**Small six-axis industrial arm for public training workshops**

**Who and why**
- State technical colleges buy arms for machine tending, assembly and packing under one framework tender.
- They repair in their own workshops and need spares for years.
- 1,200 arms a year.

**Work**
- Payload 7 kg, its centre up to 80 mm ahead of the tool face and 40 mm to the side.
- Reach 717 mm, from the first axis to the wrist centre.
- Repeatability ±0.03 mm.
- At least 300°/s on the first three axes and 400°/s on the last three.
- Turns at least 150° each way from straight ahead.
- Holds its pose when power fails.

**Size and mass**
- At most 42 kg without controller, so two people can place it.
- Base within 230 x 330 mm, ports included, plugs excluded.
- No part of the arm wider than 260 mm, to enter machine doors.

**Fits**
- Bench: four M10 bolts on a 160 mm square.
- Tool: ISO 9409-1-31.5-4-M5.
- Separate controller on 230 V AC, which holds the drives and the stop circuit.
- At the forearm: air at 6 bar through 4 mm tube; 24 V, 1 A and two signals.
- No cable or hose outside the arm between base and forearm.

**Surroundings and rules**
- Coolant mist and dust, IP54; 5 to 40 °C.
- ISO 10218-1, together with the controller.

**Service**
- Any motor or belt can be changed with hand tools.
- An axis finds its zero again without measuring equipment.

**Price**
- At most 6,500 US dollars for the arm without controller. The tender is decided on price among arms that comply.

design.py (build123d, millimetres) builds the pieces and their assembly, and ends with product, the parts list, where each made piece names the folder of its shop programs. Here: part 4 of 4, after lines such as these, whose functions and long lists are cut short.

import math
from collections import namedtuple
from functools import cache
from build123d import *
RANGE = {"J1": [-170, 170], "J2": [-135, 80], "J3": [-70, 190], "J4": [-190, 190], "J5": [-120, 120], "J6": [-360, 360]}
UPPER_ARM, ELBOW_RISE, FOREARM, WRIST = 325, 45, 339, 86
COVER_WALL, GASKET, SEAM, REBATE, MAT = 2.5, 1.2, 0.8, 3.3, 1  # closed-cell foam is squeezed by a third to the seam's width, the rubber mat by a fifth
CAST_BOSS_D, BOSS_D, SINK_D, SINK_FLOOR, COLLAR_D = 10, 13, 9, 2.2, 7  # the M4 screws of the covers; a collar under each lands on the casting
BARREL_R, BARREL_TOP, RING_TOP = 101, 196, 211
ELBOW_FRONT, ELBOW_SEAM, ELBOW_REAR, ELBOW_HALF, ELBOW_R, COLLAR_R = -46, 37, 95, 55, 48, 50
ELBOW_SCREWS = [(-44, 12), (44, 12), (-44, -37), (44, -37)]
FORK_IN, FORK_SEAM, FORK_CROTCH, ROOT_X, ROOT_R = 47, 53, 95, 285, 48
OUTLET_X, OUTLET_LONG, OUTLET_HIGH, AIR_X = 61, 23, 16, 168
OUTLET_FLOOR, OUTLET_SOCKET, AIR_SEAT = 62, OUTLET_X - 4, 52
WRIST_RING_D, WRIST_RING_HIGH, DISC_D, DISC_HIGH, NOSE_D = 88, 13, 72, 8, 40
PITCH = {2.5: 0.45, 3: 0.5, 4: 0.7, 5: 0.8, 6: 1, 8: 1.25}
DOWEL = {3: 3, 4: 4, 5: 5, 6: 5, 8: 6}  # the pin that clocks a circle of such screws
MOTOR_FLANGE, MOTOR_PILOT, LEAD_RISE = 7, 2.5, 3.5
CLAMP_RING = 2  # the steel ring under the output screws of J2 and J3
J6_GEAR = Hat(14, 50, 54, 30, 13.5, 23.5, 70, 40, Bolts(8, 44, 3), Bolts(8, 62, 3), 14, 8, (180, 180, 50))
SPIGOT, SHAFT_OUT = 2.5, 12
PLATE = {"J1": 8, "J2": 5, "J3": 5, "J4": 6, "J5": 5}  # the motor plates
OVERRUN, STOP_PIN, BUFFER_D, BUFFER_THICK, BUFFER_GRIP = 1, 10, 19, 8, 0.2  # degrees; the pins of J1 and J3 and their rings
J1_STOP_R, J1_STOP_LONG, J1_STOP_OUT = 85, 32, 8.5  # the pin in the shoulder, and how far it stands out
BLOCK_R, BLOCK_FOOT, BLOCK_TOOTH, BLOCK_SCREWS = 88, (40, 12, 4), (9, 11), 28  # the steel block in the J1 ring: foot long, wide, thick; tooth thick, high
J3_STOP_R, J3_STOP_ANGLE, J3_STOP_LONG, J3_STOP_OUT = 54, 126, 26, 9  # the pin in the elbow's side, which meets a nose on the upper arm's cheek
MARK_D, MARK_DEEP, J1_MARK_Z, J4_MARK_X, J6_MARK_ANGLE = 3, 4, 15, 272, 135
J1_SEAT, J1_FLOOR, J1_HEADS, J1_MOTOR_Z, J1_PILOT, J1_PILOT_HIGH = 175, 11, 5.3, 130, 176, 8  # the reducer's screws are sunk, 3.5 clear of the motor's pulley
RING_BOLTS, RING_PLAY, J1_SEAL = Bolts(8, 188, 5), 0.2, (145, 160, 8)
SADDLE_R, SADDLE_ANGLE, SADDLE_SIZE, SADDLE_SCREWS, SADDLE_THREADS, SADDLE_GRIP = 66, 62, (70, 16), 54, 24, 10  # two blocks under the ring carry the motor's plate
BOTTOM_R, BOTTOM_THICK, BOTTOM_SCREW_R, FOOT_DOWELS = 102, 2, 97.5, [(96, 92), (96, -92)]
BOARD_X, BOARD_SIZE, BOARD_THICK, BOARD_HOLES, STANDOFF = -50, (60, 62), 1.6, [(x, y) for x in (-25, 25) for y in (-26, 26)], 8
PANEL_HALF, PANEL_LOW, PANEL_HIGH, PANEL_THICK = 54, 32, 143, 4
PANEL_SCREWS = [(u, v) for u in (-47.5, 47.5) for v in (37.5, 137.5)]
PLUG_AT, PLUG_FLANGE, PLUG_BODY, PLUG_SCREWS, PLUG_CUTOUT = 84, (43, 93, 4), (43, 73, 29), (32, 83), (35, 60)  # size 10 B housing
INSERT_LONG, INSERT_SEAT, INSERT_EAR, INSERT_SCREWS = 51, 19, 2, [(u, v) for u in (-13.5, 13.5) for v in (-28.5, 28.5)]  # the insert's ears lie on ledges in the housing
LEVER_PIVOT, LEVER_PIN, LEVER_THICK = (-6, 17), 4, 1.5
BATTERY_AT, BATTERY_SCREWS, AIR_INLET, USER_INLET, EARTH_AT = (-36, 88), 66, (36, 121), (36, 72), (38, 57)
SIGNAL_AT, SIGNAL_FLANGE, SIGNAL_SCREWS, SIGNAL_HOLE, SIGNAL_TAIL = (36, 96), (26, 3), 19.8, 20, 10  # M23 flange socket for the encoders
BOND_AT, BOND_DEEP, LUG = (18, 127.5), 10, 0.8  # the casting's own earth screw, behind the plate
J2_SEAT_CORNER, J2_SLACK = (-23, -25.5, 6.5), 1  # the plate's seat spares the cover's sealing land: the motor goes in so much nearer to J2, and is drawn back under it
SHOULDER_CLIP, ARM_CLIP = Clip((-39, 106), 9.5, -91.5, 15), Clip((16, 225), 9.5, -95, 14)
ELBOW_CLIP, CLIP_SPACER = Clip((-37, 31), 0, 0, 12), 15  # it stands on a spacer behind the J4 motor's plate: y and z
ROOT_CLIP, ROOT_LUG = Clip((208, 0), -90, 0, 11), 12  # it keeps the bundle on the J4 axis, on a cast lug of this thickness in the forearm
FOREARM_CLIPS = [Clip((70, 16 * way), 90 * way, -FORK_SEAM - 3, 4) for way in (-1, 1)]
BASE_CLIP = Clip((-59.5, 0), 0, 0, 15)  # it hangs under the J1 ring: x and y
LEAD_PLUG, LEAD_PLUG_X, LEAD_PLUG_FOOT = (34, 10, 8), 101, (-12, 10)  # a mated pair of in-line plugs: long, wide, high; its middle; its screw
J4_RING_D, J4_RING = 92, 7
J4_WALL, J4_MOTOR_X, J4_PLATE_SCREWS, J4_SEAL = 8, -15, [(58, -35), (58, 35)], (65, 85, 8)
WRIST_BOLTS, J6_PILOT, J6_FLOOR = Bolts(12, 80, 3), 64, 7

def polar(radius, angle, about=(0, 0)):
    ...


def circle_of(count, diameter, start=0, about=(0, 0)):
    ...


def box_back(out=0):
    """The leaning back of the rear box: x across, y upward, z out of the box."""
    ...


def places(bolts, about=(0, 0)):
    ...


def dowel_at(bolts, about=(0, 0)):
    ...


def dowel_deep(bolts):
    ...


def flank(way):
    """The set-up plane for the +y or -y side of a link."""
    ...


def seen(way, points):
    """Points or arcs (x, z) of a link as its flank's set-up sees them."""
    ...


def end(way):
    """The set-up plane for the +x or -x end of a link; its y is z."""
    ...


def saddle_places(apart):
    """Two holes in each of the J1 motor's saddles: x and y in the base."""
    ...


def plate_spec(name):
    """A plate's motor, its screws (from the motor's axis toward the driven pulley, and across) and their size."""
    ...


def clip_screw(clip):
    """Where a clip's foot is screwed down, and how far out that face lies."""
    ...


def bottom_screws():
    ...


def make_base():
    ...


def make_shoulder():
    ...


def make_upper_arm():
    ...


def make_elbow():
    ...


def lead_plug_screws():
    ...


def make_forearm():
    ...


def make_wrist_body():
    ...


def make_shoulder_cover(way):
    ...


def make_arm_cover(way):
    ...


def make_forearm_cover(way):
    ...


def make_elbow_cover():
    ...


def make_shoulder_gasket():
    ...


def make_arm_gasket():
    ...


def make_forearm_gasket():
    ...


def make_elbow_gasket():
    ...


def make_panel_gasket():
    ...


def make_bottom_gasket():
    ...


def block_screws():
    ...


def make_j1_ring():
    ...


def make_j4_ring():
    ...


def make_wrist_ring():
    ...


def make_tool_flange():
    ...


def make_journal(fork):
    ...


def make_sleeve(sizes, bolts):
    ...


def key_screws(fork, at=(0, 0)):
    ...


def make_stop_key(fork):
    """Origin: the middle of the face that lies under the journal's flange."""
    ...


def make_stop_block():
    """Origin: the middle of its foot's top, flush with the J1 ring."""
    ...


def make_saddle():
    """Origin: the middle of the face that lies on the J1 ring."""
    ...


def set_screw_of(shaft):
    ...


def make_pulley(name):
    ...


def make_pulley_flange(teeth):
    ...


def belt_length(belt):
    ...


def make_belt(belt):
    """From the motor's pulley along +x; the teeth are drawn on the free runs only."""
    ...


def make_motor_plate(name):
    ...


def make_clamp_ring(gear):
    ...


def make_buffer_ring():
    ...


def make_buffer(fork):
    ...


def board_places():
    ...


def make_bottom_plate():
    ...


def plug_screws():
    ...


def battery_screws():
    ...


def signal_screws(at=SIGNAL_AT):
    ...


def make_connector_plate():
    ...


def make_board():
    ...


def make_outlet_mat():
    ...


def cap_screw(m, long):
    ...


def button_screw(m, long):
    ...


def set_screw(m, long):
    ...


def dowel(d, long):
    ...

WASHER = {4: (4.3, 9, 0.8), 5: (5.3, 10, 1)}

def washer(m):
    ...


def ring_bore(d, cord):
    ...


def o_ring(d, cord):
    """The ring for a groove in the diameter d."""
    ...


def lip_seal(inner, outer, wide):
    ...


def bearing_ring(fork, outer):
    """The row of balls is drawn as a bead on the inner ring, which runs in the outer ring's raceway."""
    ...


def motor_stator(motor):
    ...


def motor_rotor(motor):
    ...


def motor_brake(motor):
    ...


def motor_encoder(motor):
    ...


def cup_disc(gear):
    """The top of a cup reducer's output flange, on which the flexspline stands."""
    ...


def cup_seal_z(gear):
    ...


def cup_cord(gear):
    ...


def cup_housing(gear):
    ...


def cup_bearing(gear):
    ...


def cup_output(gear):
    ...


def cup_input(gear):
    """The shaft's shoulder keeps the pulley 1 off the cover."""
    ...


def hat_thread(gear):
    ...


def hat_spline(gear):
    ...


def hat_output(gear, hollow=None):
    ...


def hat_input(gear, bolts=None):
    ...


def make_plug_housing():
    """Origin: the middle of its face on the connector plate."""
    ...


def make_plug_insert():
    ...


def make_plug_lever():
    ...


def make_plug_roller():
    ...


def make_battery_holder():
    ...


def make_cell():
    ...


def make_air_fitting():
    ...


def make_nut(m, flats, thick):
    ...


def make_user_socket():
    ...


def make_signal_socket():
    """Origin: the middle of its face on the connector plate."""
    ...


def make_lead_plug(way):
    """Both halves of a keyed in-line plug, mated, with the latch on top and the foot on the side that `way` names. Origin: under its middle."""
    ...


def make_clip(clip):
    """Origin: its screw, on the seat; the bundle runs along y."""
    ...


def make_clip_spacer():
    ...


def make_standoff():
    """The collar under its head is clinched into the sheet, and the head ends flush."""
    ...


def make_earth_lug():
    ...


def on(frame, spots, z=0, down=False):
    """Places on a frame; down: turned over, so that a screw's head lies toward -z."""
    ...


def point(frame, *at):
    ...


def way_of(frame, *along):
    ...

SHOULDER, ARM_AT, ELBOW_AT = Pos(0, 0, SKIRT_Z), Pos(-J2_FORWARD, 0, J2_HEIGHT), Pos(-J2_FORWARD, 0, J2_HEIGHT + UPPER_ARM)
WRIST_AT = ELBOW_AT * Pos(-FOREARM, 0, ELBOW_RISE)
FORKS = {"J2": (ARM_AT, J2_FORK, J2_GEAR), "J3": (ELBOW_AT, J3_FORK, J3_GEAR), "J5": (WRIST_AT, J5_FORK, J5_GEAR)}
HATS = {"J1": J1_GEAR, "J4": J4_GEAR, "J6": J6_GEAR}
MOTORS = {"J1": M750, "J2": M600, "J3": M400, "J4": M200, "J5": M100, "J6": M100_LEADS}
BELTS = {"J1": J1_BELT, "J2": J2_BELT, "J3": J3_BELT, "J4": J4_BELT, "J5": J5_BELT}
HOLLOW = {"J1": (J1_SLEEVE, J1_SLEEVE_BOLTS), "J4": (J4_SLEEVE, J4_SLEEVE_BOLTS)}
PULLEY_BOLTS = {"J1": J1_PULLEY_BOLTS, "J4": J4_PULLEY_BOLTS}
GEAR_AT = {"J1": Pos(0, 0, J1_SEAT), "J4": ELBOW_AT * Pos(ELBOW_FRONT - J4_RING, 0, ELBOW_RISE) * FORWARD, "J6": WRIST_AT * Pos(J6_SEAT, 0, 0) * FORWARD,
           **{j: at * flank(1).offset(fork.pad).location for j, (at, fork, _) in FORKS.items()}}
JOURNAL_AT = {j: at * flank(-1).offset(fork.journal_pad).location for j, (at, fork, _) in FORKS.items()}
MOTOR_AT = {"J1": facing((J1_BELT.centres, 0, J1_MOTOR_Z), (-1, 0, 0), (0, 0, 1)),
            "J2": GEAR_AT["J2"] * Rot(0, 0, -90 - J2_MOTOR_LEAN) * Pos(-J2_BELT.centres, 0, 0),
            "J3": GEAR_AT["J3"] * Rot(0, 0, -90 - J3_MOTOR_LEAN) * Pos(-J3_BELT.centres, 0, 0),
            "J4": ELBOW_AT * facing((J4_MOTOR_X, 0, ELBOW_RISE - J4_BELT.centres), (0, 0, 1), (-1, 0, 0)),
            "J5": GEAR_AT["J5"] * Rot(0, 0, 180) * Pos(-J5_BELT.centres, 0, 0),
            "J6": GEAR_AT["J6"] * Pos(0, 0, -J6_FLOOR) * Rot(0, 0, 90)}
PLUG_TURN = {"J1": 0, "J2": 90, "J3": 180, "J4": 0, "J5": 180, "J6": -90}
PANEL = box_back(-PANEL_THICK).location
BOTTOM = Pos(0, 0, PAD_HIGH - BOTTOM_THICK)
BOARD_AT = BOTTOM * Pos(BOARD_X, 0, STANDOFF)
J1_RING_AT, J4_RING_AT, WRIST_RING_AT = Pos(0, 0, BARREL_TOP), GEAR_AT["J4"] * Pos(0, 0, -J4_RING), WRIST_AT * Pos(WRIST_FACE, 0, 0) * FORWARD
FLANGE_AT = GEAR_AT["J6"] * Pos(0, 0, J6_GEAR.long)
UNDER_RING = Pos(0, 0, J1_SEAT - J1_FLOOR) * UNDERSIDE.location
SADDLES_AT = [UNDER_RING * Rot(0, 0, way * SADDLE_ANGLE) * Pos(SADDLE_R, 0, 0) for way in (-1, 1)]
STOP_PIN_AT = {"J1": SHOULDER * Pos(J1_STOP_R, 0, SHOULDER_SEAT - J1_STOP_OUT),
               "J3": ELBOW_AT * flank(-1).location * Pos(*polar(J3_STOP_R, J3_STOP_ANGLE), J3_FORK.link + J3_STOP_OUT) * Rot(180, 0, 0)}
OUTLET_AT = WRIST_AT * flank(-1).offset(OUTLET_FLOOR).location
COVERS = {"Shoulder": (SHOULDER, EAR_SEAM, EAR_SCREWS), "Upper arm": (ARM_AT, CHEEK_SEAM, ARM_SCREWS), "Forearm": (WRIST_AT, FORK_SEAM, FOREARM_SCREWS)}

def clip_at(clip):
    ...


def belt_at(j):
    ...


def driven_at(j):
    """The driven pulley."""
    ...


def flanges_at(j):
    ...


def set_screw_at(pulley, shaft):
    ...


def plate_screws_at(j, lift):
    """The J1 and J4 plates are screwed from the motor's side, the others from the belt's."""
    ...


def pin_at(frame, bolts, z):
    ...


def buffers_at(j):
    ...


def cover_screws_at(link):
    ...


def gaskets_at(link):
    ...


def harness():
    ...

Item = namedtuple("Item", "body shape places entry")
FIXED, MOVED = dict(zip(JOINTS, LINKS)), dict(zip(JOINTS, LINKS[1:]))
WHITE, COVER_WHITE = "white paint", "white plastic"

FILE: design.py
def parts_list():
    items = {}

    def made(name, body, shape, spots, material, finish, folder=None):
        items[name] = Item(body, shape, spots if isinstance(spots, list) else [spots], {"folder": (folder or name).lower().replace(" ", "_"), "material": material, "finish": finish})

    def bought(name, body, shape, spots, what, **more):
        items[name] = Item(body, shape, spots if isinstance(spots, list) else [spots], {"bought": what, **more})

    # Every screw and set screw carries a locking patch, which also seals those in through threads
    def screws(name, body, m, long, spots, **more):
        bought(name, body, cap_screw(m, long), spots, f"ISO4762 M{m}x{long}", **more)

    def buttons(name, body, m, long, spots):
        bought(name, body, button_screw(m, long), spots, f"ISO7380 M{m}x{long}")

    def pin(name, body, bolts, spots, long=None):
        d, long = DOWEL[bolts.m], long or 2 * dowel_deep(bolts)
        bought(name, body, dowel(d, long), spots, f"ISO2338 {d}x{long}")

    def stop_pin(j, long):
        what = f"hardened and ground dowel pin {STOP_PIN} m6 x {long}, ISO 8734, 60 HRC"
        bought(f"{j} stop pin", MOVED[j], dowel(STOP_PIN + 0.01, long), STOP_PIN_AT[j], what, material="bearing steel 100Cr6", finish="steel")
        made(f"{j} buffer", MOVED[j], make_buffer_ring(), STOP_PIN_AT[j], hard_rubber, "black rubber", "buffer ring")

    def seal_ring(name, body, d, cord, at):
        bought(name, body, o_ring(d, cord), at, f"ORING {ring_bore(d, cord):g}x{cord}")

    def threads(bolts, z0, z1):
        return [{"male": False, "d": bolts.m, "pitch": PITCH[bolts.m], "from": [*at, z0], "to": [*at, z1]} for at in places(bolts)]

    def stud(m, z0, z1):
        return [{"male": True, "d": m, "pitch": PITCH[m], "from": [0, 0, z0], "to": [0, 0, z1]}]

    # links, covers and gaskets
    cast, alloy, plate_steel = "aluminium A356", "aluminium 6061-T6", "mild steel S235"
    hard_rubber = "rubber NBR"  # 90 Shore A
    made("Base", "base", make_base(), Location(), cast, WHITE)
    made("Shoulder", "shoulder", make_shoulder(), SHOULDER, cast, WHITE)
    made("Upper arm", "upper arm", make_upper_arm(), ARM_AT, cast, WHITE)
    made("Elbow", "elbow", make_elbow(), ELBOW_AT, cast, WHITE)
    made("Forearm", "forearm", make_forearm(), WRIST_AT, cast, WHITE)
    made("Wrist body", "wrist", make_wrist_body(), WRIST_AT, cast, WHITE)
    for link, shape, seal in (("Shoulder", make_shoulder_cover, make_shoulder_gasket), ("Upper arm", make_arm_cover, make_arm_gasket), ("Forearm", make_forearm_cover, make_forearm_gasket)):
        made(f"{link} belt cover", link.lower(), shape(1), COVERS[link][0], "ABS", COVER_WHITE)
        made(f"{link} cable cover", link.lower(), shape(-1), COVERS[link][0], "ABS", COVER_WHITE)
        made(f"{link} gasket", link.lower(), seal(), gaskets_at(link), "foam", "grey rubber")
        screws(f"{link} cover screw", link.lower(), 4, 8 if link == "Forearm" else 10, cover_screws_at(link), finish="stainless steel")
    seam = ELBOW_AT * end(1).offset(ELBOW_SEAM).location
    made("Elbow cover", "elbow", make_elbow_cover(), ELBOW_AT, "ABS", COVER_WHITE)
    made("Elbow gasket", "elbow", make_elbow_gasket(), seam, "foam", "grey rubber")
    screws("Elbow cover screw", "elbow", 4, 10, on(seam, ELBOW_SCREWS, SEAM + SINK_FLOOR), finish="stainless steel")

    # motors
    for j, motor in MOTORS.items():
        what = f"AC servomotor {motor.watts} W 230 V, {motor.frame} frame, with 24 V spring brake and 23-bit absolute encoder{', flying leads' * motor.leads} ({j})"
        at, (stator, rotor, brake, encoder) = MOTOR_AT[j], motor.grams
        bought(f"{j} motor stator", FIXED[j], motor_stator(motor), at, what, grams=stator, material="steel", finish="black paint")
        bought(f"{j} motor rotor", f"{j} rotor", motor_rotor(motor), at, what, grams=rotor, material="steel", finish="steel")
        bought(f"{j} motor brake", FIXED[j], motor_brake(motor), at, what, grams=brake, material="steel", finish="dark grey paint")
        bought(f"{j} motor encoder", FIXED[j], motor_encoder(motor), at * Rot(0, 0, PLUG_TURN[j]), what, grams=encoder, material="PBT-GF30", finish="black plastic")
        screws(f"{j} motor screw", FIXED[j], motor.bolts.m, 16 if j == "J1" else 12, on(at, places(motor.bolts), -MOTOR_FLANGE, True))

    # belt stages
    for j, belt in BELTS.items():
        motor, _, m = plate_spec(j)
        made(f"{j} motor plate", FIXED[j], make_motor_plate(j), MOTOR_AT[j], *((alloy, "aluminium") if j in HOLLOW else (plate_steel, "zinc steel")))
        made(f"{j} motor pulley", f"{j} rotor", make_pulley(f"{j} motor pulley"), belt_at(j), alloy, "aluminium")
        made(f"{j} pulley flange", f"{j} rotor", make_pulley_flange(belt.small), flanges_at(j), alloy, "aluminium", f"pulley flange {belt.small}")
        made(f"{j} driven pulley", f"{j} input", make_pulley(f"{j} driven pulley"), driven_at(j), alloy, "aluminium")
        grub = set_screw_of(motor.shaft)
        bought(f"{j} motor set screw", f"{j} rotor", set_screw(grub, 4), set_screw_at(belt_at(j), motor.shaft), f"ISO4026 M{grub}x4")
        bought(f"{j} belt", FIXED[j], make_belt(belt), belt_at(j), f"toothed belt {belt_length(belt)}-5GT-{belt.wide}, glass cord", material="rubber CR", finish="black rubber", grams=round(belt.wide * belt_length(belt) / 250))
        bought(f"{j} plate washer", FIXED[j], washer(m), plate_screws_at(j, 0), f"ISO7089 M{m}")
        screws(f"{j} plate screw", FIXED[j], m, {"J1": 20, "J4": 16}.get(j, 12), plate_screws_at(j, WASHER[m][2]))
        if j in HOLLOW:
            screws(f"{j} pulley screw", f"{j} input", PULLEY_BOLTS[j].m, 25, on(driven_at(j), places(PULLEY_BOLTS[j]), -belt.wide / 2 - 0.5, True))
        else:
            bought(f"{j} driven set screw", f"{j} input", set_screw(grub, 4), set_screw_at(driven_at(j), motor.shaft), f"ISO4026 M{grub}x4")

    # the forked joints
    for j, (_, fork, gear) in FORKS.items():
        what = f"strain wave reducer size {gear.size}, {gear.ratio}:1, sealed {'full-length' if gear.long > gear.size else 'flat'} cup unit with crossed-roller bearing and input shaft"
        at, pin_side, stop, (housing, bearing, output, wave) = GEAR_AT[j], JOURNAL_AT[j], fork.stop, gear.grams
        steel = dict(material="steel", finish="steel")
        bought(f"{j} circular spline", FIXED[j], cup_housing(gear), at, what, grams=housing, **steel)
        bought(f"{j} output bearing", FIXED[j], cup_bearing(gear), at, what, grams=bearing, **steel)
        bought(f"{j} flexspline", MOVED[j], cup_output(gear), at, what, grams=output, threads=threads(gear.out_bolts, -gear.reach, cup_disc(gear) - 0.5), **steel)
        bought(f"{j} wave generator", f"{j} input", cup_input(gear), at, what, grams=wave, **steel)
        seal_ring(f"{j} O-ring", FIXED[j], gear.body_d, cup_cord(gear), at * Pos(0, 0, cup_seal_z(gear)))
        screws(f"{j} reducer screw", FIXED[j], gear.bolts.m, {"J2": 16, "J3": 16, "J5": 10}[j], on(at, places(gear.bolts), gear.flange))
        pin(f"{j} reducer dowel", FIXED[j], gear.bolts, pin_at(at, gear.bolts, 0))
        ring = CLAMP_RING * (j != "J5")
        inside = -gear.reach - fork.wall - ring
        if ring:
            made(f"{j} clamp ring", MOVED[j], make_clamp_ring(gear), at * Pos(0, 0, inside), plate_steel, "zinc steel")
        (screws if ring else buttons)(f"{j} output screw", MOVED[j], gear.out_bolts.m, {"J2": 25, "J3": 20, "J5": 10}[j], on(at, places(gear.out_bolts), inside, True))
        pin(f"{j} output dowel", MOVED[j], gear.out_bolts, on(at, [dowel_at(gear.out_bolts)], inside), {"J2": 16, "J3": 14, "J5": 8}[j])
        made(f"{j} journal", FIXED[j], make_journal(fork), pin_side, alloy, "aluminium")
        screws(f"{j} journal screw", FIXED[j], fork.bolts.m, {"J2": 12, "J3": 12, "J5": 10}[j], on(pin_side, places(fork.bolts), fork.flange))
        buttons(f"{j} zero plug", FIXED[j], fork.zero[0] + 1, math.floor(fork.flange), on(pin_side, [polar(fork.bolts.pcd / 2, fork.zero[1])], fork.flange))
        if stop:
            made(f"{j} stop key", FIXED[j], make_stop_key(fork), pin_side * Pos(*dowel_at(fork.bolts)), "steel C45", "blackened steel")
            screws(f"{j} key screw", FIXED[j], stop.m, {"J2": 16, "J5": 10}[j], on(pin_side, key_screws(fork, dowel_at(fork.bolts)), fork.flange))
            made(f"{j} buffer", MOVED[j], make_buffer(fork), buffers_at(j), hard_rubber, "black rubber")
        else:
            pin(f"{j} journal dowel", FIXED[j], fork.bolts, pin_at(pin_side, fork.bolts, 0))
            stop_pin(j, J3_STOP_LONG)
        bore, outer, wide = fork.bearing
        what, seat = f"ball bearing 68{bore // 5:02d}-2RS, {bore} x {outer} x {wide}", pin_side * Pos(0, 0, fork.link - fork.journal_pad - wide)
        grams = round((outer**2 - bore**2) * wide * 0.0042)
        bought(f"{j} bearing inner ring", FIXED[j], bearing_ring(fork, False), seat, what, grams=grams // 2, **steel)
        bought(f"{j} bearing outer ring", MOVED[j], bearing_ring(fork, True), seat, what, grams=grams // 2, **steel)

    # the joints that turn about their link's length
    for j, gear in HATS.items():
        what = f"strain wave reducer size {gear.size}, {gear.ratio}:1, sealed {'hollow ' * (j in HOLLOW)}hat unit with crossed-roller bearing"
        at, (spline, output, wave), top = GEAR_AT[j], gear.grams, gear.long + SPIGOT
        bought(f"{j} circular spline", FIXED[j], hat_spline(gear), at, what, grams=spline, threads=threads(gear.bolts, 0, hat_thread(gear)), **steel)
        bought(f"{j} flexspline", MOVED[j], hat_output(gear, HOLLOW.get(j)), at, what, grams=output, **steel,
               threads=threads(HOLLOW[j][1], top, gear.long - 3.5) if j in HOLLOW else threads(gear.out_bolts, gear.long, gear.step + 2))
        bought(f"{j} wave generator", f"{j} input" if j in HOLLOW else f"{j} rotor", hat_input(gear, PULLEY_BOLTS.get(j)), at * Rot(0, 0, 90 * (j == "J6")), what, grams=wave, **steel,
               **({"threads": threads(PULLEY_BOLTS[j], -SHAFT_OUT, 10 - SHAFT_OUT)} if j in HOLLOW else {}))
        grip = {"J1": J1_FLOOR - J1_HEADS, "J4": J4_RING + J4_WALL, "J6": J6_FLOOR - 3.2}[j]
        screws(f"{j} reducer screw", FIXED[j], gear.bolts.m, {"J1": 16, "J4": 22, "J6": 10}[j], on(at, places(gear.bolts), -grip, True))
        pin(f"{j} reducer dowel", FIXED[j], gear.bolts, pin_at(at, gear.bolts, -7 * (j == "J4")), 16 if j == "J4" else None)
        pin(f"{j} output dowel", MOVED[j], gear.out_bolts, pin_at(at, gear.out_bolts, gear.long))
        if j in HOLLOW:
            sizes, bolts = HOLLOW[j]
            screws(f"{j} output screw", MOVED[j], gear.out_bolts.m, {"J1": 35, "J4": 22}[j], on(at, places(gear.out_bolts), gear.step, True))
            made(f"{j} cable sleeve", MOVED[j], make_sleeve(sizes, bolts), at * Pos(0, 0, top), "acetal (POM)", "white plastic")
            buttons(f"{j} sleeve screw", MOVED[j], bolts.m, 8, on(at, places(bolts), top + 3))
            size = J1_SEAL if j == "J1" else J4_SEAL
            seat = J1_RING_AT * Pos(0, 0, RING_TOP - BARREL_TOP - 1) if j == "J1" else WRIST_AT * end(1).offset(ROOT_X).location
            bought(f"{j} lip seal", "base" if j == "J1" else "forearm", lip_seal(*size), seat * Rot(180, 0, 0), "radial shaft seal %d x %d x %d" % size, material="rubber NBR", finish="black rubber")
    made("J1 ring", "base", make_j1_ring(), J1_RING_AT, alloy, "chrome")
    seal_ring("J1 O-ring", "base", J1_PILOT, 2, J1_RING_AT * Pos(0, 0, -J1_PILOT_HIGH / 2))
    screws("J1 ring screw", "base", RING_BOLTS.m, 20, on(J1_RING_AT, places(RING_BOLTS), RING_TOP - BARREL_TOP - 5.5))
    pin("J1 ring dowel", "base", RING_BOLTS, pin_at(J1_RING_AT, RING_BOLTS, 0))
    block_at = Pos(-BLOCK_R, 0, RING_TOP)
    made("J1 stop block", "base", make_stop_block(), block_at, "steel C45", "blackened steel")
    buttons("J1 stop screw", "base", 5, 10, on(block_at, block_screws()))
    stop_pin("J1", J1_STOP_LONG)
    made("J1 saddle", "base", make_saddle(), SADDLES_AT, alloy, "aluminium")
    screws("J1 saddle screw", "base", 5, 20, on(UNDER_RING, saddle_places(SADDLE_SCREWS), SADDLE_GRIP))
    made("J4 ring", "elbow", make_j4_ring(), J4_RING_AT, alloy, "chrome")
    made("Wrist ring", "wrist", make_wrist_ring(), WRIST_RING_AT, "steel C45", "chrome")
    seal_ring("J6 O-ring", "wrist", J6_PILOT, 1.5, WRIST_RING_AT * Pos(0, 0, -7))
    screws("Wrist ring screw", "wrist", WRIST_BOLTS.m, 20, on(WRIST_RING_AT, circle_of(WRIST_BOLTS.count, WRIST_BOLTS.pcd), WRIST_RING_HIGH), finish="stainless steel")
    pin("Wrist ring dowel", "wrist", WRIST_BOLTS, on(WRIST_RING_AT, [polar(WRIST_BOLTS.pcd / 2, J6_MARK_ANGLE)], -dowel_deep(WRIST_BOLTS)))
    made("Tool flange", "flange", make_tool_flange(), FLANGE_AT, "steel C45", "blackened steel")
    screws("J6 output screw", "flange", J6_GEAR.out_bolts.m, 10, on(FLANGE_AT, places(J6_GEAR.out_bolts), DISC_HIGH - 3.2))

    # the outlets on the forearm
    bought("Air outlet", "forearm", make_air_fitting(), WRIST_AT * Pos(AIR_X, 0, AIR_SEAT), "bulkhead push-in fitting M8 for 4 mm tube", material="brass", finish="chrome", grams=7, threads=stud(8, 0, -9))
    made("Outlet mat", "forearm", make_outlet_mat(), OUTLET_AT, "rubber NBR", "black rubber")
    for name, body, at, wall, what in (("User socket", "forearm", OUTLET_AT * Pos(OUTLET_SOCKET, 0, SEAM), SEAM + 2, "M8 panel socket, 4 pins"),
                                       ("User inlet", "base", PANEL * Pos(*USER_INLET, PANEL_THICK), PANEL_THICK, "M8 panel plug, 4 pins")):
        bought(name, body, make_user_socket(), at, what, material="brass", finish="chrome", grams=3, threads=[{**stud(8, 0, -7)[0], "pitch": 0.5}])
        bought(f"{name} nut", body, make_nut(8, 10, 2.5), at * Pos(0, 0, -wall - 2.5), "lock nut M8 x 0.5, 10 across flats", material="brass", finish="chrome",
               threads=[{**stud(8, 0, 2.5)[0], "male": False, "pitch": 0.5}])

    # what holds the harness
    seat, cheek = UNDER_RING * Pos(*clip_screw(BASE_CLIP)[0]), WRIST_AT * flank(-1).offset(FORK_SEAM).location
    bought("Base cable clip", "base", make_clip(BASE_CLIP), seat, f"P-clip {BASE_CLIP.bore} mm", material="PA6", finish="black plastic")
    screws("Base clip screw", "base", 4, 8, seat * Pos(0, 0, 2))
    for name, way, clip in zip(("J6 encoder plug", "J6 power plug"), (-1, 1), FOREARM_CLIPS):
        bought(name, "forearm", make_lead_plug(way), cheek * Pos(LEAD_PLUG_X, clip.at[1], 0), f"keyed in-line plug and socket, 6 pins, 3 mm pitch, with foot ({name[3:-5]})", material="PA6", finish="black plastic", grams=4)
    buttons("J6 plug screw", "forearm", 4, 8, on(cheek, lead_plug_screws(), 2))
    for link, clips in (("Shoulder", [SHOULDER_CLIP]), ("Upper arm", [ARM_CLIP]), ("Forearm", FOREARM_CLIPS)):
        seats = [COVERS[link][0] * clip_at(clip) for clip in clips]
        bought(f"{link} cable clip", link.lower(), make_clip(clips[0]), seats, f"P-clip {clips[0].bore} mm", material="PA6", finish="black plastic")
        screws(f"{link} clip screw", link.lower(), 4, 8, [seat * Pos(0, 0, 2) for seat in seats])
    post = ELBOW_AT * end(1).location * Pos(*clip_screw(ELBOW_CLIP)[0], J4_MOTOR_X)
    bought("Elbow clip spacer", "elbow", make_clip_spacer(), post, f"hex spacer M4 x {CLIP_SPACER}, male and female, 7 across flats", material="steel", finish="zinc steel",
           threads=[*stud(4, 0, -PLATE["J4"]), {**stud(4, CLIP_SPACER, CLIP_SPACER - 8)[0], "male": False}])
    for name, body, clip, seat in (("Elbow", "elbow", ELBOW_CLIP, post * Pos(0, 0, CLIP_SPACER)), ("Root", "forearm", ROOT_CLIP, WRIST_AT * clip_at(ROOT_CLIP))):
        bought(f"{name} cable clip", body, make_clip(clip), seat, f"P-clip {clip.bore} mm", material="PA6", finish="black plastic")
        screws(f"{name} clip screw", body, 4, 8, seat * Pos(0, 0, 2))

    # connector plate and bottom plate
    outside, inside, bond = PANEL * Pos(0, 0, PANEL_THICK), PANEL * Pos(*BATTERY_AT) * Rot(0, 180, 0), box_back(-BOND_DEEP).location * Pos(*BOND_AT)
    what, plug_at = "heavy connector, bulkhead housing size 10 B with locking lever and 42-pin crimp insert, 250 V 10 A", outside * Pos(0, PLUG_AT, 0)
    made("Connector plate", "base", make_connector_plate(), PANEL, plate_steel, WHITE)
    made("Connector plate gasket", "base", make_panel_gasket(), PANEL * Pos(0, 0, -SEAM), "foam", "grey rubber")
    screws("Connector plate screw", "base", 4, 10, on(outside, PANEL_SCREWS), finish="stainless steel")
    bought("Connector housing", "base", make_plug_housing(), plug_at, what, material="aluminium", finish="light grey paint", grams=95,
           threads=[{"male": False, "d": 3, "pitch": PITCH[3], "from": [*at, INSERT_SEAT], "to": [*at, INSERT_SEAT - 8]} for at in INSERT_SCREWS])
    bought("Connector insert", "base", make_plug_insert(), plug_at, what, material="PC", finish="dark grey plastic", grams=70)
    screws("Connector insert screw", "base", 3, 8, on(plug_at, INSERT_SCREWS, INSERT_SEAT + INSERT_EAR))
    bought("Connector lever", "base", make_plug_lever(), plug_at, what, material="steel", finish="chrome", grams=30)
    bought("Connector roller", "base", make_plug_roller(), [plug_at * flank(way).location * Pos(*seen(way, [LEVER_PIVOT])[0], PLUG_BODY[1] / 2 + LEVER_THICK) for way in (-1, 1)], what, material="steel", finish="blackened steel", grams=1)
    screws("Connector screw", "base", 4, 8, on(outside, plug_screws(), PLUG_FLANGE[2]))
    bought("Encoder socket", "base", make_signal_socket(), outside * Pos(*SIGNAL_AT), "M23 screened flange socket, 26 pins", material="zinc", finish="chrome", grams=35)
    screws("Encoder socket screw", "base", 2.5, 8, on(outside, signal_screws(), SIGNAL_FLANGE[1]))
    bought("Air inlet", "base", make_air_fitting(), outside * Pos(*AIR_INLET), "bulkhead push-in fitting M8 for 4 mm tube", material="brass", finish="chrome", grams=7, threads=stud(8, 0, -9))
    bought("Air inlet nut", "base", make_nut(8, 13, 4), PANEL * Pos(*AIR_INLET, -4), "ISO4035 M8")
    bought("Battery holder", "base", make_battery_holder(), inside, "battery holder AA with lead and plug", material="PP", finish="black plastic", grams=6)
    bought("Battery", "base", make_cell(), inside * Pos(0, -25.15, 9) * Rot(-90, 0, 0), "CELL AA")  # a 3.6 V lithium cell of this size, ER14505
    buttons("Battery holder screw", "base", 3, 6, on(PANEL, battery_screws(), -2, True))
    bought("Earth lug", "base", make_earth_lug(), [PANEL * Pos(*EARTH_AT, -LUG) * Rot(0, 0, 90), bond * Rot(0, 0, 90)], "ring terminal M4", material="copper", finish="tin")
    buttons("Earth screw", "base", 4, 5, on(PANEL, [EARTH_AT], -LUG, True))
    buttons("Base earth screw", "base", 4, 6, bond * Pos(0, 0, LUG))
    made("Bottom plate", "base", make_bottom_plate(), BOTTOM, plate_steel, "zinc steel")
    made("Bottom gasket", "base", make_bottom_gasket(), BOTTOM * Pos(0, 0, BOTTOM_THICK + SEAM - GASKET), "foam", "grey rubber")
    buttons("Bottom plate screw", "base", 4, 8, on(BOTTOM, bottom_screws(), 0, True))
    bought("Board standoff", "base", make_standoff(), on(BOTTOM, board_places()), f"blind self-clinching standoff M3 x {STANDOFF}", material="steel", finish="zinc steel",
           threads=[{**stud(3, STANDOFF, 2.5)[0], "male": False}])
    made("Encoder board", "base", make_board(), BOARD_AT, "FR4", "green")
    buttons("Board screw", "base", 3, 6, on(BOARD_AT, BOARD_HOLES, BOARD_THICK))
    return items


def placed(name):
    return [at * ITEMS[name].shape for at in ITEMS[name].places]


def copies(*names):
    return [f"{name}-{k + 1}" for name in names for k in range(len(ITEMS[name].places))]


def joins():
    # The lip seals' rubber jackets are 0.3 over their bores and are drawn as fitted, and the standoffs are clinched
    # The connector's lever swings on its two rivets, the rollers, and is drawn fast and shut
    pressed = [("J1 ring dowel", "Base"), ("J1 reducer dowel", "J1 ring"), ("J1 output dowel", "Shoulder"), ("J1 stop pin", "Shoulder"), ("J1 lip seal", "J1 ring"),
               ("J1 buffer", "J1 stop pin"), ("J2 buffer", "Upper arm"), ("J3 stop pin", "Elbow"), ("J3 buffer", "J3 stop pin"), ("J5 buffer", "Wrist body"),
               ("J3 journal dowel", "Upper arm"), ("Wrist ring dowel", "Wrist body"),
               ("J4 reducer dowel", "J4 ring"), ("J4 output dowel", "Forearm"), ("J4 lip seal", "Forearm"), ("J6 reducer dowel", "Wrist ring"), ("J6 output dowel", "Tool flange"),
               ("Connector roller", "Connector housing"), ("Connector roller", "Connector lever"), ("Board standoff", "Bottom plate"),
               *[(f"{j} pulley flange", f"{j} motor pulley") for j in BELTS]]
    for j, (fork, link) in {"J2": ("Shoulder", "Upper arm"), "J3": ("Upper arm", "Elbow"), "J5": ("Forearm", "Wrist body")}.items():
        pressed += [(f"{j} reducer dowel", fork), (f"{j} output dowel", link), (f"{j} bearing outer ring", link)]
    return [*[[copy, f"{host}-1", "press"] for name, host in pressed for copy in copies(name)], ["Battery-1", "Battery holder-1", "snap"]]


def assembly_order():
    up, down, front, back, belt_side, cable_side = [0, 0, 1], [0, 0, -1], [-1, 0, 0], [1, 0, 0], [0, 1, 0], [0, -1, 0]

    def put(names, way=None, travel=450):
        names = [names] if isinstance(names, str) else names
        step = {"put": [copy for name in names for copy in ([name] if name not in ITEMS else copies(name))]}
        return {**step, "from": way, "travel": travel} if way else step

    def group(name, *steps):
        return {"group": name, "steps": list(steps)}

    def minus(way):
        return [-v for v in way]

    def stretched(name):
        # an O-ring is stretched into its groove, and a slack belt is looped over its motor pulley's flange on the bench
        return {**put(name), "in_place": "opened"}

    def motor(j):
        return [f"{j} motor {part}" for part in ("stator", "rotor", "brake", "encoder")]

    def reducer(j):
        return [f"{j} circular spline", f"{j} flexspline", f"{j} wave generator", *[f"{j} output bearing"] * (j in FORKS)]

    def motor_unit(j):
        out = way_of(MOTOR_AT[j])
        return [group(f"{j} pulley", put(f"{j} motor pulley"), put(f"{j} pulley flange-1", out), put(f"{j} pulley flange-2", minus(out))),
                group(f"{j} motor unit", put(motor(j)), put(f"{j} motor plate", out), put(f"{j} motor screw", minus(out)), put(f"@{j} pulley", out),
                      put(f"{j} motor set screw", way_of(MOTOR_AT[j], -1, 0, 0)), stretched(f"{j} belt"))]

    def fit_motor(j, way):
        # The belt goes in with the motor and slides onto the driven pulley. The motor is then drawn back with a spring balance (J1 through the connector plate's opening), and its plate is locked.
        # The washers are captive on their screws.
        pairs = [group(f"{screw} with washer", put(screw), put(washer, minus(way))) for screw, washer in zip(copies(f"{j} plate screw"), copies(f"{j} plate washer"))]
        unit = put(f"@{j} motor unit", way)
        if j == "J2":
            unit = {"put": unit["put"], "path": [way_of(MOTOR_AT[j], J2_SLACK, 0, 0), way_of(MOTOR_AT[j], 0, 0, unit["travel"])]}
        return [*motor_unit(j), unit, *[step for pair in pairs for step in (pair, put(f"@{pair['group']}", way))]]

    def fork_joint(j, link, way):
        # The link rests in a fixture until its output screws are in. The support bearing is pressed in by its outer ring, and the journal slides into it.
        keyed_stop, ring = FORKS[j][1].stop, [put(f"{j} clamp ring", cable_side)] * (f"{j} clamp ring" in ITEMS)
        if keyed_stop:
            pins = [group(f"{j} journal", put(f"{j} journal"), put(f"{j} stop key", belt_side), put(f"{j} key screw", cable_side))]
        else:
            pins = [put(f"{j} journal dowel", cable_side)]
        return [group(f"{j} link", put(link), put(f"{j} output dowel", belt_side), *[put(f"{j} stop pin", cable_side)] * (not keyed_stop), put(f"{j} buffer", cable_side)),
                put(f"@{j} link", way), put(f"{j} reducer dowel", belt_side),
                group(f"{j} reducer", put(reducer(j)), stretched(f"{j} O-ring"), put(f"{j} driven pulley", belt_side), put(f"{j} driven set screw", front)),
                put(f"@{j} reducer", belt_side), put(f"{j} reducer screw", belt_side), *ring, put(f"{j} output screw", cable_side),
                put([f"{j} bearing inner ring", f"{j} bearing outer ring"], cable_side), *pins, put(f"@{j} journal" if keyed_stop else f"{j} journal", cable_side),
                put([f"{j} journal screw", f"{j} zero plug"], cable_side)]

    def hollow_reducer(j, out):
        return group(f"{j} reducer", put(reducer(j)), put(f"{j} cable sleeve", out), put(f"{j} sleeve screw", out))

    def covers(link):
        half, cable_cover = len(COVERS[link][2]), "@forearm cover" if link == "Forearm" else f"{link} cable cover"
        heads = copies(f"{link} cover screw")
        return [put(f"{link} gasket-1", cable_side), put(cable_cover, cable_side), put(heads[:half], cable_side),
                put(f"{link} gasket-2", belt_side), put(f"{link} belt cover", belt_side), put(heads[half:], belt_side)]

    out = way_of(PANEL)
    return [put("Base"), put("J1 ring dowel", up),
            group("J1 ring", put("J1 ring"), stretched("J1 O-ring"), put("J1 reducer dowel", up), put("J1 lip seal", up), put("J1 stop block", up), put("J1 stop screw", up),
                  put("J1 saddle", down), put("J1 saddle screw", down)),
            put("@J1 ring", up), put("J1 ring screw", up),
            hollow_reducer("J1", up),
            group("shoulder", put("Shoulder"), put(["J1 output dowel", "J1 stop pin"], down), put("J1 buffer", down), put("@J1 reducer", down), put("J1 output screw", down)),
            put("@shoulder", up), put("J1 reducer screw", down), put("J1 driven pulley", down), put("J1 pulley screw", down), *fit_motor("J1", down),
            put("Base cable clip", down), put("Base clip screw", down),
            *fork_joint("J2", "Upper arm", up), *fit_motor("J2", belt_side),
            *fork_joint("J3", "Elbow", up), *fit_motor("J3", belt_side),
            hollow_reducer("J4", front),
            group("forearm", put("Forearm"), put("J4 output dowel", back), put("@J4 reducer", back), put("J4 output screw", back), put("J4 lip seal", back), put("J4 ring", back), put("J4 reducer dowel", back), put("Air outlet", up)),
            put("@forearm", front), put("J4 reducer screw", back), put("J4 driven pulley", back), put("J4 pulley screw", back), *fit_motor("J4", back),
            *fork_joint("J5", "Wrist body", front), *fit_motor("J5", belt_side),
            group("J6 drive", put("Wrist ring"), stretched("J6 O-ring"), put("J6 reducer dowel", front), put(reducer("J6"), front), put("J6 reducer screw", back), put(motor("J6"), back), put("J6 motor screw", back)),
            put("Wrist ring dowel", front), put("@J6 drive", front), put("Wrist ring screw", front),
            group("flange", put("Tool flange"), put("J6 output dowel", back)), put("@flange", front), put("J6 output screw", front),
            group("connector plate", put("Connector plate"), put(["Connector housing", "Connector insert", "Connector lever", "Connector roller"], out), put(["Connector screw", "Connector insert screw"], out),
                  put("Air inlet", out), put("Air inlet nut", minus(out)),
                  put(["Encoder socket", "User inlet"], out), put("Encoder socket screw", out), put("User inlet nut", minus(out)),
                  put("Battery holder", minus(out)), put("Battery holder screw", minus(out)), put("Battery", minus(out)), put("Earth lug-1", minus(out)), put("Earth screw", minus(out))),
            put("Earth lug-2", out), put("Base earth screw", out), put("Connector plate gasket", out), put("@connector plate", out), put("Connector plate screw", out),
            group("bottom plate", put("Bottom plate"), put("Board standoff", down), put("Encoder board", up), put("Board screw", up)),
            put("Bottom gasket", down), put("@bottom plate", down), put("Bottom plate screw", down),
            group("forearm cover", put("Forearm cable cover"), put("Outlet mat", cable_side), put("User socket", cable_side), put("User socket nut", belt_side)),
            # The clips are screwed down with each joint in the middle of its range.
            put([f"{link} cable clip" for link in COVERS], cable_side), put([f"{link} clip screw" for link in COVERS], cable_side),
            put("Elbow clip spacer", back), put("Elbow cable clip", back), put("Elbow clip screw", back), put("Root cable clip", cable_side), put("Root clip screw", cable_side),
            put(["J6 power plug", "J6 encoder plug"], cable_side), put("J6 plug screw", cable_side),
            *covers("Shoulder"), *covers("Upper arm"), *covers("Forearm"),
            put("Elbow gasket", back), put("Elbow cover", back), put("Elbow cover screw", back)]


# axis, rated and peak torque in N m after the gearing, speed in degrees a second: each the lesser of what motor and reducer give
AXES = {"J1": ([0, 0, 1], 153, 395, 360), "J2": ([0, 1, 0], 143, 395, 360), "J3": ([0, 1, 0], 82, 178, 375),
        "J4": ([-1, 0, 0], 21, 44, 600), "J5": ([0, 1, 0], 19, 29, 450), "J6": ([-1, 0, 0], 9, 23, 720)}


def motion():
    joints, couples = [], []
    for j, (axis, *_) in AXES.items():
        hinge = lambda name, moves, frame: {"name": name, "type": "hinge", "on": FIXED[j], "moves": moves, "at": point(frame), "axis": axis}
        ratio, wave = (HATS[j] if j in HATS else FORKS[j][2]).ratio, f"{j} input" if j in BELTS else f"{j} rotor"
        joints += [{**hinge(j, MOVED[j], FORKS[j][0] if j in FORKS else GEAR_AT[j]), "range": RANGE[j]}, hinge(f"{j} rotor", f"{j} rotor", MOTOR_AT[j])]
        couples.append({"follows": wave, "drive": j, "ratio": -ratio, "between": [f"{j} wave generator-1", f"{j} flexspline-1"], "unit": True})
        if j in BELTS:
            joints.append(hinge(wave, wave, GEAR_AT[j]))
            couples.append({"follows": f"{j} rotor", "drive": wave, "between": [f"{j} motor pulley-1", f"{j} driven pulley-1"], "belt": f"{j} belt-1"})
    return joints, couples


if __name__ == "__main__":
    ITEMS = parts_list()
    assembly = Compound(children=[
        *placed("Base"),  # Base
        *placed("Shoulder"),  # Shoulder
        *placed("Upper arm"),  # Upper arm
        *placed("Elbow"),  # Elbow
        *placed("Forearm"),  # Forearm
        *placed("Wrist body"),  # Wrist body
        *placed("Shoulder belt cover"),  # Shoulder belt cover
        *placed("Shoulder cable cover"),  # Shoulder cable cover
        *placed("Shoulder gasket"),  # Shoulder gasket
        *placed("Shoulder cover screw"),  # Shoulder cover screw

        *placed("Upper arm belt cover"),  # Upper arm belt cover
        *placed("Upper arm cable cover"),  # Upper arm cable cover
        *placed("Upper arm gasket"),  # Upper arm gasket
        *placed("Upper arm cover screw"),  # Upper arm cover screw
        *placed("Forearm belt cover"),  # Forearm belt cover
        *placed("Forearm cable cover"),  # Forearm cable cover
        *placed("Forearm gasket"),  # Forearm gasket
        *placed("Forearm cover screw"),  # Forearm cover screw
        *placed("Elbow cover"),  # Elbow cover
        *placed("Elbow gasket"),  # Elbow gasket
        *placed("Elbow cover screw"),  # Elbow cover screw
        *placed("J1 motor stator"),  # J1 motor stator
        *placed("J1 motor rotor"),  # J1 motor rotor
        *placed("J1 motor brake"),  # J1 motor brake
        *placed("J1 motor encoder"),  # J1 motor encoder
        *placed("J1 motor screw"),  # J1 motor screw
        *placed("J2 motor stator"),  # J2 motor stator
        *placed("J2 motor rotor"),  # J2 motor rotor
        *placed("J2 motor brake"),  # J2 motor brake
        *placed("J2 motor encoder"),  # J2 motor encoder
        *placed("J2 motor screw"),  # J2 motor screw
        *placed("J3 motor stator"),  # J3 motor stator
        *placed("J3 motor rotor"),  # J3 motor rotor
        *placed("J3 motor brake"),  # J3 motor brake
        *placed("J3 motor encoder"),  # J3 motor encoder
        *placed("J3 motor screw"),  # J3 motor screw
        *placed("J4 motor stator"),  # J4 motor stator
        *placed("J4 motor rotor"),  # J4 motor rotor
        *placed("J4 motor brake"),  # J4 motor brake
        *placed("J4 motor encoder"),  # J4 motor encoder
        *placed("J4 motor screw"),  # J4 motor screw
        *placed("J5 motor stator"),  # J5 motor stator
        *placed("J5 motor rotor"),  # J5 motor rotor
        *placed("J5 motor brake"),  # J5 motor brake
        *placed("J5 motor encoder"),  # J5 motor encoder
        *placed("J5 motor screw"),  # J5 motor screw
        *placed("J6 motor stator"),  # J6 motor stator
        *placed("J6 motor rotor"),  # J6 motor rotor
        *placed("J6 motor brake"),  # J6 motor brake
        *placed("J6 motor encoder"),  # J6 motor encoder
        *placed("J6 motor screw"),  # J6 motor screw
        *placed("J1 motor plate"),  # J1 motor plate
        *placed("J1 motor pulley"),  # J1 motor pulley
        *placed("J1 pulley flange"),  # J1 pulley flange
        *placed("J1 driven pulley"),  # J1 driven pulley
        *placed("J1 motor set screw"),  # J1 motor set screw
        *placed("J1 belt"),  # J1 belt
        *placed("J1 plate washer"),  # J1 plate washer
        *placed("J1 plate screw"),  # J1 plate screw
        *placed("J1 pulley screw"),  # J1 pulley screw
        *placed("J2 motor plate"),  # J2 motor plate
        *placed("J2 motor pulley"),  # J2 motor pulley
        *placed("J2 pulley flange"),  # J2 pulley flange
        *placed("J2 driven pulley"),  # J2 driven pulley
        *placed("J2 motor set screw"),  # J2 motor set screw
        *placed("J2 belt"),  # J2 belt
        *placed("J2 plate washer"),  # J2 plate washer
        *placed("J2 plate screw"),  # J2 plate screw
        *placed("J2 driven set screw"),  # J2 driven set screw
        *placed("J3 motor plate"),  # J3 motor plate
        *placed("J3 motor pulley"),  # J3 motor pulley
        *placed("J3 pulley flange"),  # J3 pulley flange
        *placed("J3 driven pulley"),  # J3 driven pulley
        *placed("J3 motor set screw"),  # J3 motor set screw
        *placed("J3 belt"),  # J3 belt
        *placed("J3 plate washer"),  # J3 plate washer
        *placed("J3 plate screw"),  # J3 plate screw
        *placed("J3 driven set screw"),  # J3 driven set screw
        *placed("J4 motor plate"),  # J4 motor plate
        *placed("J4 motor pulley"),  # J4 motor pulley
        *placed("J4 pulley flange"),  # J4 pulley flange
        *placed("J4 driven pulley"),  # J4 driven pulley
        *placed("J4 motor set screw"),  # J4 motor set screw
        *placed("J4 belt"),  # J4 belt
        *placed("J4 plate washer"),  # J4 plate washer
        *placed("J4 plate screw"),  # J4 plate screw
        *placed("J4 pulley screw"),  # J4 pulley screw
        *placed("J5 motor plate"),  # J5 motor plate
        *placed("J5 motor pulley"),  # J5 motor pulley
        *placed("J5 pulley flange"),  # J5 pulley flange
        *placed("J5 driven pulley"),  # J5 driven pulley
        *placed("J5 motor set screw"),  # J5 motor set screw
        *placed("J5 belt"),  # J5 belt
        *placed("J5 plate washer"),  # J5 plate washer
        *placed("J5 plate screw"),  # J5 plate screw
        *placed("J5 driven set screw"),  # J5 driven set screw
        *placed("J2 circular spline"),  # J2 circular spline
        *placed("J2 output bearing"),  # J2 output bearing
        *placed("J2 flexspline"),  # J2 flexspline
        *placed("J2 wave generator"),  # J2 wave generator
        *placed("J2 O-ring"),  # J2 O-ring
        *placed("J2 reducer screw"),  # J2 reducer screw
        *placed("J2 output screw"),  # J2 output screw
        *placed("J2 reducer dowel"),  # J2 reducer dowel
        *placed("J2 clamp ring"),  # J2 clamp ring
        *placed("J2 output dowel"),  # J2 output dowel
        *placed("J2 journal"),  # J2 journal
        *placed("J2 journal screw"),  # J2 journal screw
        *placed("J2 zero plug"),  # J2 zero plug
        *placed("J2 stop key"),  # J2 stop key
        *placed("J2 key screw"),  # J2 key screw
        *placed("J2 buffer"),  # J2 buffer
        *placed("J2 bearing inner ring"),  # J2 bearing inner ring
        *placed("J2 bearing outer ring"),  # J2 bearing outer ring
        *placed("J3 circular spline"),  # J3 circular spline
        *placed("J3 output bearing"),  # J3 output bearing
        *placed("J3 flexspline"),  # J3 flexspline
        *placed("J3 wave generator"),  # J3 wave generator
        *placed("J3 O-ring"),  # J3 O-ring
        *placed("J3 reducer screw"),  # J3 reducer screw
        *placed("J3 output screw"),  # J3 output screw
        *placed("J3 reducer dowel"),  # J3 reducer dowel
        *placed("J3 clamp ring"),  # J3 clamp ring
        *placed("J3 output dowel"),  # J3 output dowel
        *placed("J3 journal"),  # J3 journal
        *placed("J3 journal screw"),  # J3 journal screw
        *placed("J3 zero plug"),  # J3 zero plug
        *placed("J3 journal dowel"),  # J3 journal dowel
        *placed("J3 stop pin"),  # J3 stop pin
        *placed("J3 buffer"),  # J3 buffer
        *placed("J3 bearing inner ring"),  # J3 bearing inner ring
        *placed("J3 bearing outer ring"),  # J3 bearing outer ring
        *placed("J5 circular spline"),  # J5 circular spline
        *placed("J5 output bearing"),  # J5 output bearing
        *placed("J5 flexspline"),  # J5 flexspline
        *placed("J5 wave generator"),  # J5 wave generator
        *placed("J5 O-ring"),  # J5 O-ring
        *placed("J5 reducer screw"),  # J5 reducer screw
        *placed("J5 output screw"),  # J5 output screw
        *placed("J5 reducer dowel"),  # J5 reducer dowel
        *placed("J5 output dowel"),  # J5 output dowel
        *placed("J5 journal"),  # J5 journal
        *placed("J5 journal screw"),  # J5 journal screw
        *placed("J5 zero plug"),  # J5 zero plug
        *placed("J5 stop key"),  # J5 stop key
        *placed("J5 key screw"),  # J5 key screw
        *placed("J5 buffer"),  # J5 buffer
        *placed("J5 bearing inner ring"),  # J5 bearing inner ring
        *placed("J5 bearing outer ring"),  # J5 bearing outer ring
        *placed("J1 circular spline"),  # J1 circular spline
        *placed("J1 flexspline"),  # J1 flexspline
        *placed("J1 wave generator"),  # J1 wave generator
        *placed("J1 reducer screw"),  # J1 reducer screw
        *placed("J1 reducer dowel"),  # J1 reducer dowel
        *placed("J1 output dowel"),  # J1 output dowel
        *placed("J1 output screw"),  # J1 output screw
        *placed("J1 cable sleeve"),  # J1 cable sleeve
        *placed("J1 sleeve screw"),  # J1 sleeve screw
        *placed("J1 lip seal"),  # J1 lip seal
        *placed("J4 circular spline"),  # J4 circular spline
        *placed("J4 flexspline"),  # J4 flexspline
        *placed("J4 wave generator"),  # J4 wave generator
        *placed("J4 reducer screw"),  # J4 reducer screw
        *placed("J4 reducer dowel"),  # J4 reducer dowel
        *placed("J4 output dowel"),  # J4 output dowel
        *placed("J4 output screw"),  # J4 output screw
        *placed("J4 cable sleeve"),  # J4 cable sleeve
        *placed("J4 sleeve screw"),  # J4 sleeve screw
        *placed("J4 lip seal"),  # J4 lip seal
        *placed("J6 circular spline"),  # J6 circular spline
        *placed("J6 flexspline"),  # J6 flexspline
        *placed("J6 wave generator"),  # J6 wave generator
        *placed("J6 reducer screw"),  # J6 reducer screw
        *placed("J6 reducer dowel"),  # J6 reducer dowel
        *placed("J6 output dowel"),  # J6 output dowel
        *placed("J1 ring"),  # J1 ring
        *placed("J1 O-ring"),  # J1 O-ring
        *placed("J1 ring screw"),  # J1 ring screw
        *placed("J1 ring dowel"),  # J1 ring dowel
        *placed("J1 stop block"),  # J1 stop block
        *placed("J1 stop screw"),  # J1 stop screw
        *placed("J1 stop pin"),  # J1 stop pin
        *placed("J1 buffer"),  # J1 buffer
        *placed("J1 saddle"),  # J1 saddle
        *placed("J1 saddle screw"),  # J1 saddle screw
        *placed("J4 ring"),  # J4 ring
        *placed("Wrist ring"),  # Wrist ring
        *placed("J6 O-ring"),  # J6 O-ring
        *placed("Wrist ring screw"),  # Wrist ring screw
        *placed("Wrist ring dowel"),  # Wrist ring dowel
        *placed("Tool flange"),  # Tool flange
        *placed("J6 output screw"),  # J6 output screw
        *placed("Air outlet"),  # Air outlet
        *placed("Outlet mat"),  # Outlet mat
        *placed("User socket"),  # User socket
        *placed("User socket nut"),  # User socket nut
        *placed("User inlet"),  # User inlet
        *placed("User inlet nut"),  # User inlet nut
        *placed("Base cable clip"),  # Base cable clip
        *placed("Base clip screw"),  # Base clip screw
        *placed("J6 encoder plug"),  # J6 encoder plug
        *placed("J6 power plug"),  # J6 power plug
        *placed("J6 plug screw"),  # J6 plug screw
        *placed("Shoulder cable clip"),  # Shoulder cable clip
        *placed("Shoulder clip screw"),  # Shoulder clip screw
        *placed("Upper arm cable clip"),  # Upper arm cable clip
        *placed("Upper arm clip screw"),  # Upper arm clip screw
        *placed("Forearm cable clip"),  # Forearm cable clip
        *placed("Forearm clip screw"),  # Forearm clip screw
        *placed("Elbow clip spacer"),  # Elbow clip spacer
        *placed("Elbow cable clip"),  # Elbow cable clip
        *placed("Elbow clip screw"),  # Elbow clip screw
        *placed("Root cable clip"),  # Root cable clip
        *placed("Root clip screw"),  # Root clip screw
        *placed("Connector plate"),  # Connector plate
        *placed("Connector plate gasket"),  # Connector plate gasket
        *placed("Connector plate screw"),  # Connector plate screw
        *placed("Connector housing"),  # Connector housing
        *placed("Connector insert"),  # Connector insert
        *placed("Connector insert screw"),  # Connector insert screw
        *placed("Connector lever"),  # Connector lever
        *placed("Connector roller"),  # Connector roller
        *placed("Connector screw"),  # Connector screw
        *placed("Encoder socket"),  # Encoder socket
        *placed("Encoder socket screw"),  # Encoder socket screw
        *placed("Air inlet"),  # Air inlet
        *placed("Air inlet nut"),  # Air inlet nut
        *placed("Battery holder"),  # Battery holder
        *placed("Battery"),  # Battery
        *placed("Battery holder screw"),  # Battery holder screw
        *placed("Earth lug"),  # Earth lug
        *placed("Earth screw"),  # Earth screw
        *placed("Base earth screw"),  # Base earth screw
        *placed("Bottom plate"),  # Bottom plate
        *placed("Bottom gasket"),  # Bottom gasket
        *placed("Bottom plate screw"),  # Bottom plate screw
        *placed("Board standoff"),  # Board standoff
        *placed("Encoder board"),  # Encoder board
        *placed("Board screw"),  # Board screw
    ])
    joints, couples = motion()
    product = {
        "name": "Six-axis industrial arm, 7 kg, 717 mm",
        "yearly": 1200,
        "pieces": {name: item.entry for name, item in ITEMS.items()},
        "bodies": {body: copies(*[name for name, item in ITEMS.items() if item.body == body]) for body in ["base", *[joint["moves"] for joint in joints]]},
        "joins": joins(),
        "joints": joints,
        "couples": couples,
        "drives": [{"joint": j, "by": [f"{j} motor stator-1", f"{j} motor rotor-1"], "rated": rated, "peak": peak, "speed": speed, "brake": True} for j, (_, rated, peak, speed) in AXES.items()],
        "tools": [{"on": "Tool flange-1", "at": point(WRIST_AT, -WRIST, 0, 0), "payload_kg": 7}],
        # The drives, the brake outputs and the stop circuit are in the controller; the stop button there cuts all six drives and the brakes' 24 V.
        # The mains fuse and each rail's current limit are there too. Motors and brakes come in at the heavy connector (36 of its 42 contacts of 10 A, two a phase for J1 and J2),
        # the encoders at the screened M23 socket (20 of 26 pins), and the tool's lines at the M8 plug:
        #   motors, 3 x 230 V from each axis's drive, rated / peak: J1 4.4 / 17 A, J2 3.8 / 13 A, J3 2.5 / 9 A on 0.75 mm2; J4 1.5 / 5 A, J5 and J6 1 / 3.5 A on 0.34 mm2: "Jn power and brake", "J6 power lead"
        #   brakes, 24 V, 0.3 to 0.4 A each, from each axis's brake output: a pair in the same cable
        #   encoders, 5 V, 0.15 A each, and a serial pair to each drive's input: "encoder trunk 1, 2" to the encoder board, then "Jn encoder", "J6 encoder lead"
        #   turn counts, 3.6 V, 0.2 mA, from the lithium cell: "battery lead" to the board's resistor and diode, then a core of each encoder cable; 0.33 F there bridge a change of cell for 15 minutes
        #   tool, 24 V, 1 A, and two signals: "user signals" to the socket in the forearm's cover; air, 6 bar: "air tube"
        #   protective earth: "base earth" and "plate earth" to their own screws on bare metal, and a core of each power cable to its motor and link
        # Inside the arm a cable has no jacket: its fine-stranded ETFE cores (1.5, 1.1 and 0.8 across) lie loose and greased in a braid, and slide on each other as a joint twists them.
        # They are drawn in with their crimped contacts, which then click into the plugs. The J6 leads go through the J5 journal before their motor is pushed home.
        # The plugs on the board and on the motors, and the ties, are left out
        "cables": harness(),
        "order": assembly_order(),
        "show": [{"move": {"J1": -60, "J2": -45, "J3": 5, "J5": -50}, "seconds": 1.2},
                 {"move": {"J2": -62, "J3": 12, "J5": -40, "J6": 90}, "seconds": 0.6},
                 {"move": {"J2": -25, "J3": 15, "J5": -80}, "seconds": 0.6},
                 {"move": {"J1": 115, "J2": -15, "J3": 45, "J4": 100, "J5": 65, "J6": -280}, "seconds": 1.6},
                 {"move": {"J2": -50, "J3": 25, "J4": -95, "J5": 40}, "seconds": 1},
                 {"move": {"J1": 0, "J2": 0, "J3": 0, "J4": 0, "J5": 0, "J6": 0}, "seconds": 1.4}],
        "stands": False,
        "mounted": ["Base-1"],
        # The mass is an estimate for the whole robot, with its harness and grease.
        "spec": {"grams": 38000, "volts": 230, "mates": [["Tool flange-1", "PCD 31.5"], ["Base-1", "holes 160"]]},
    }
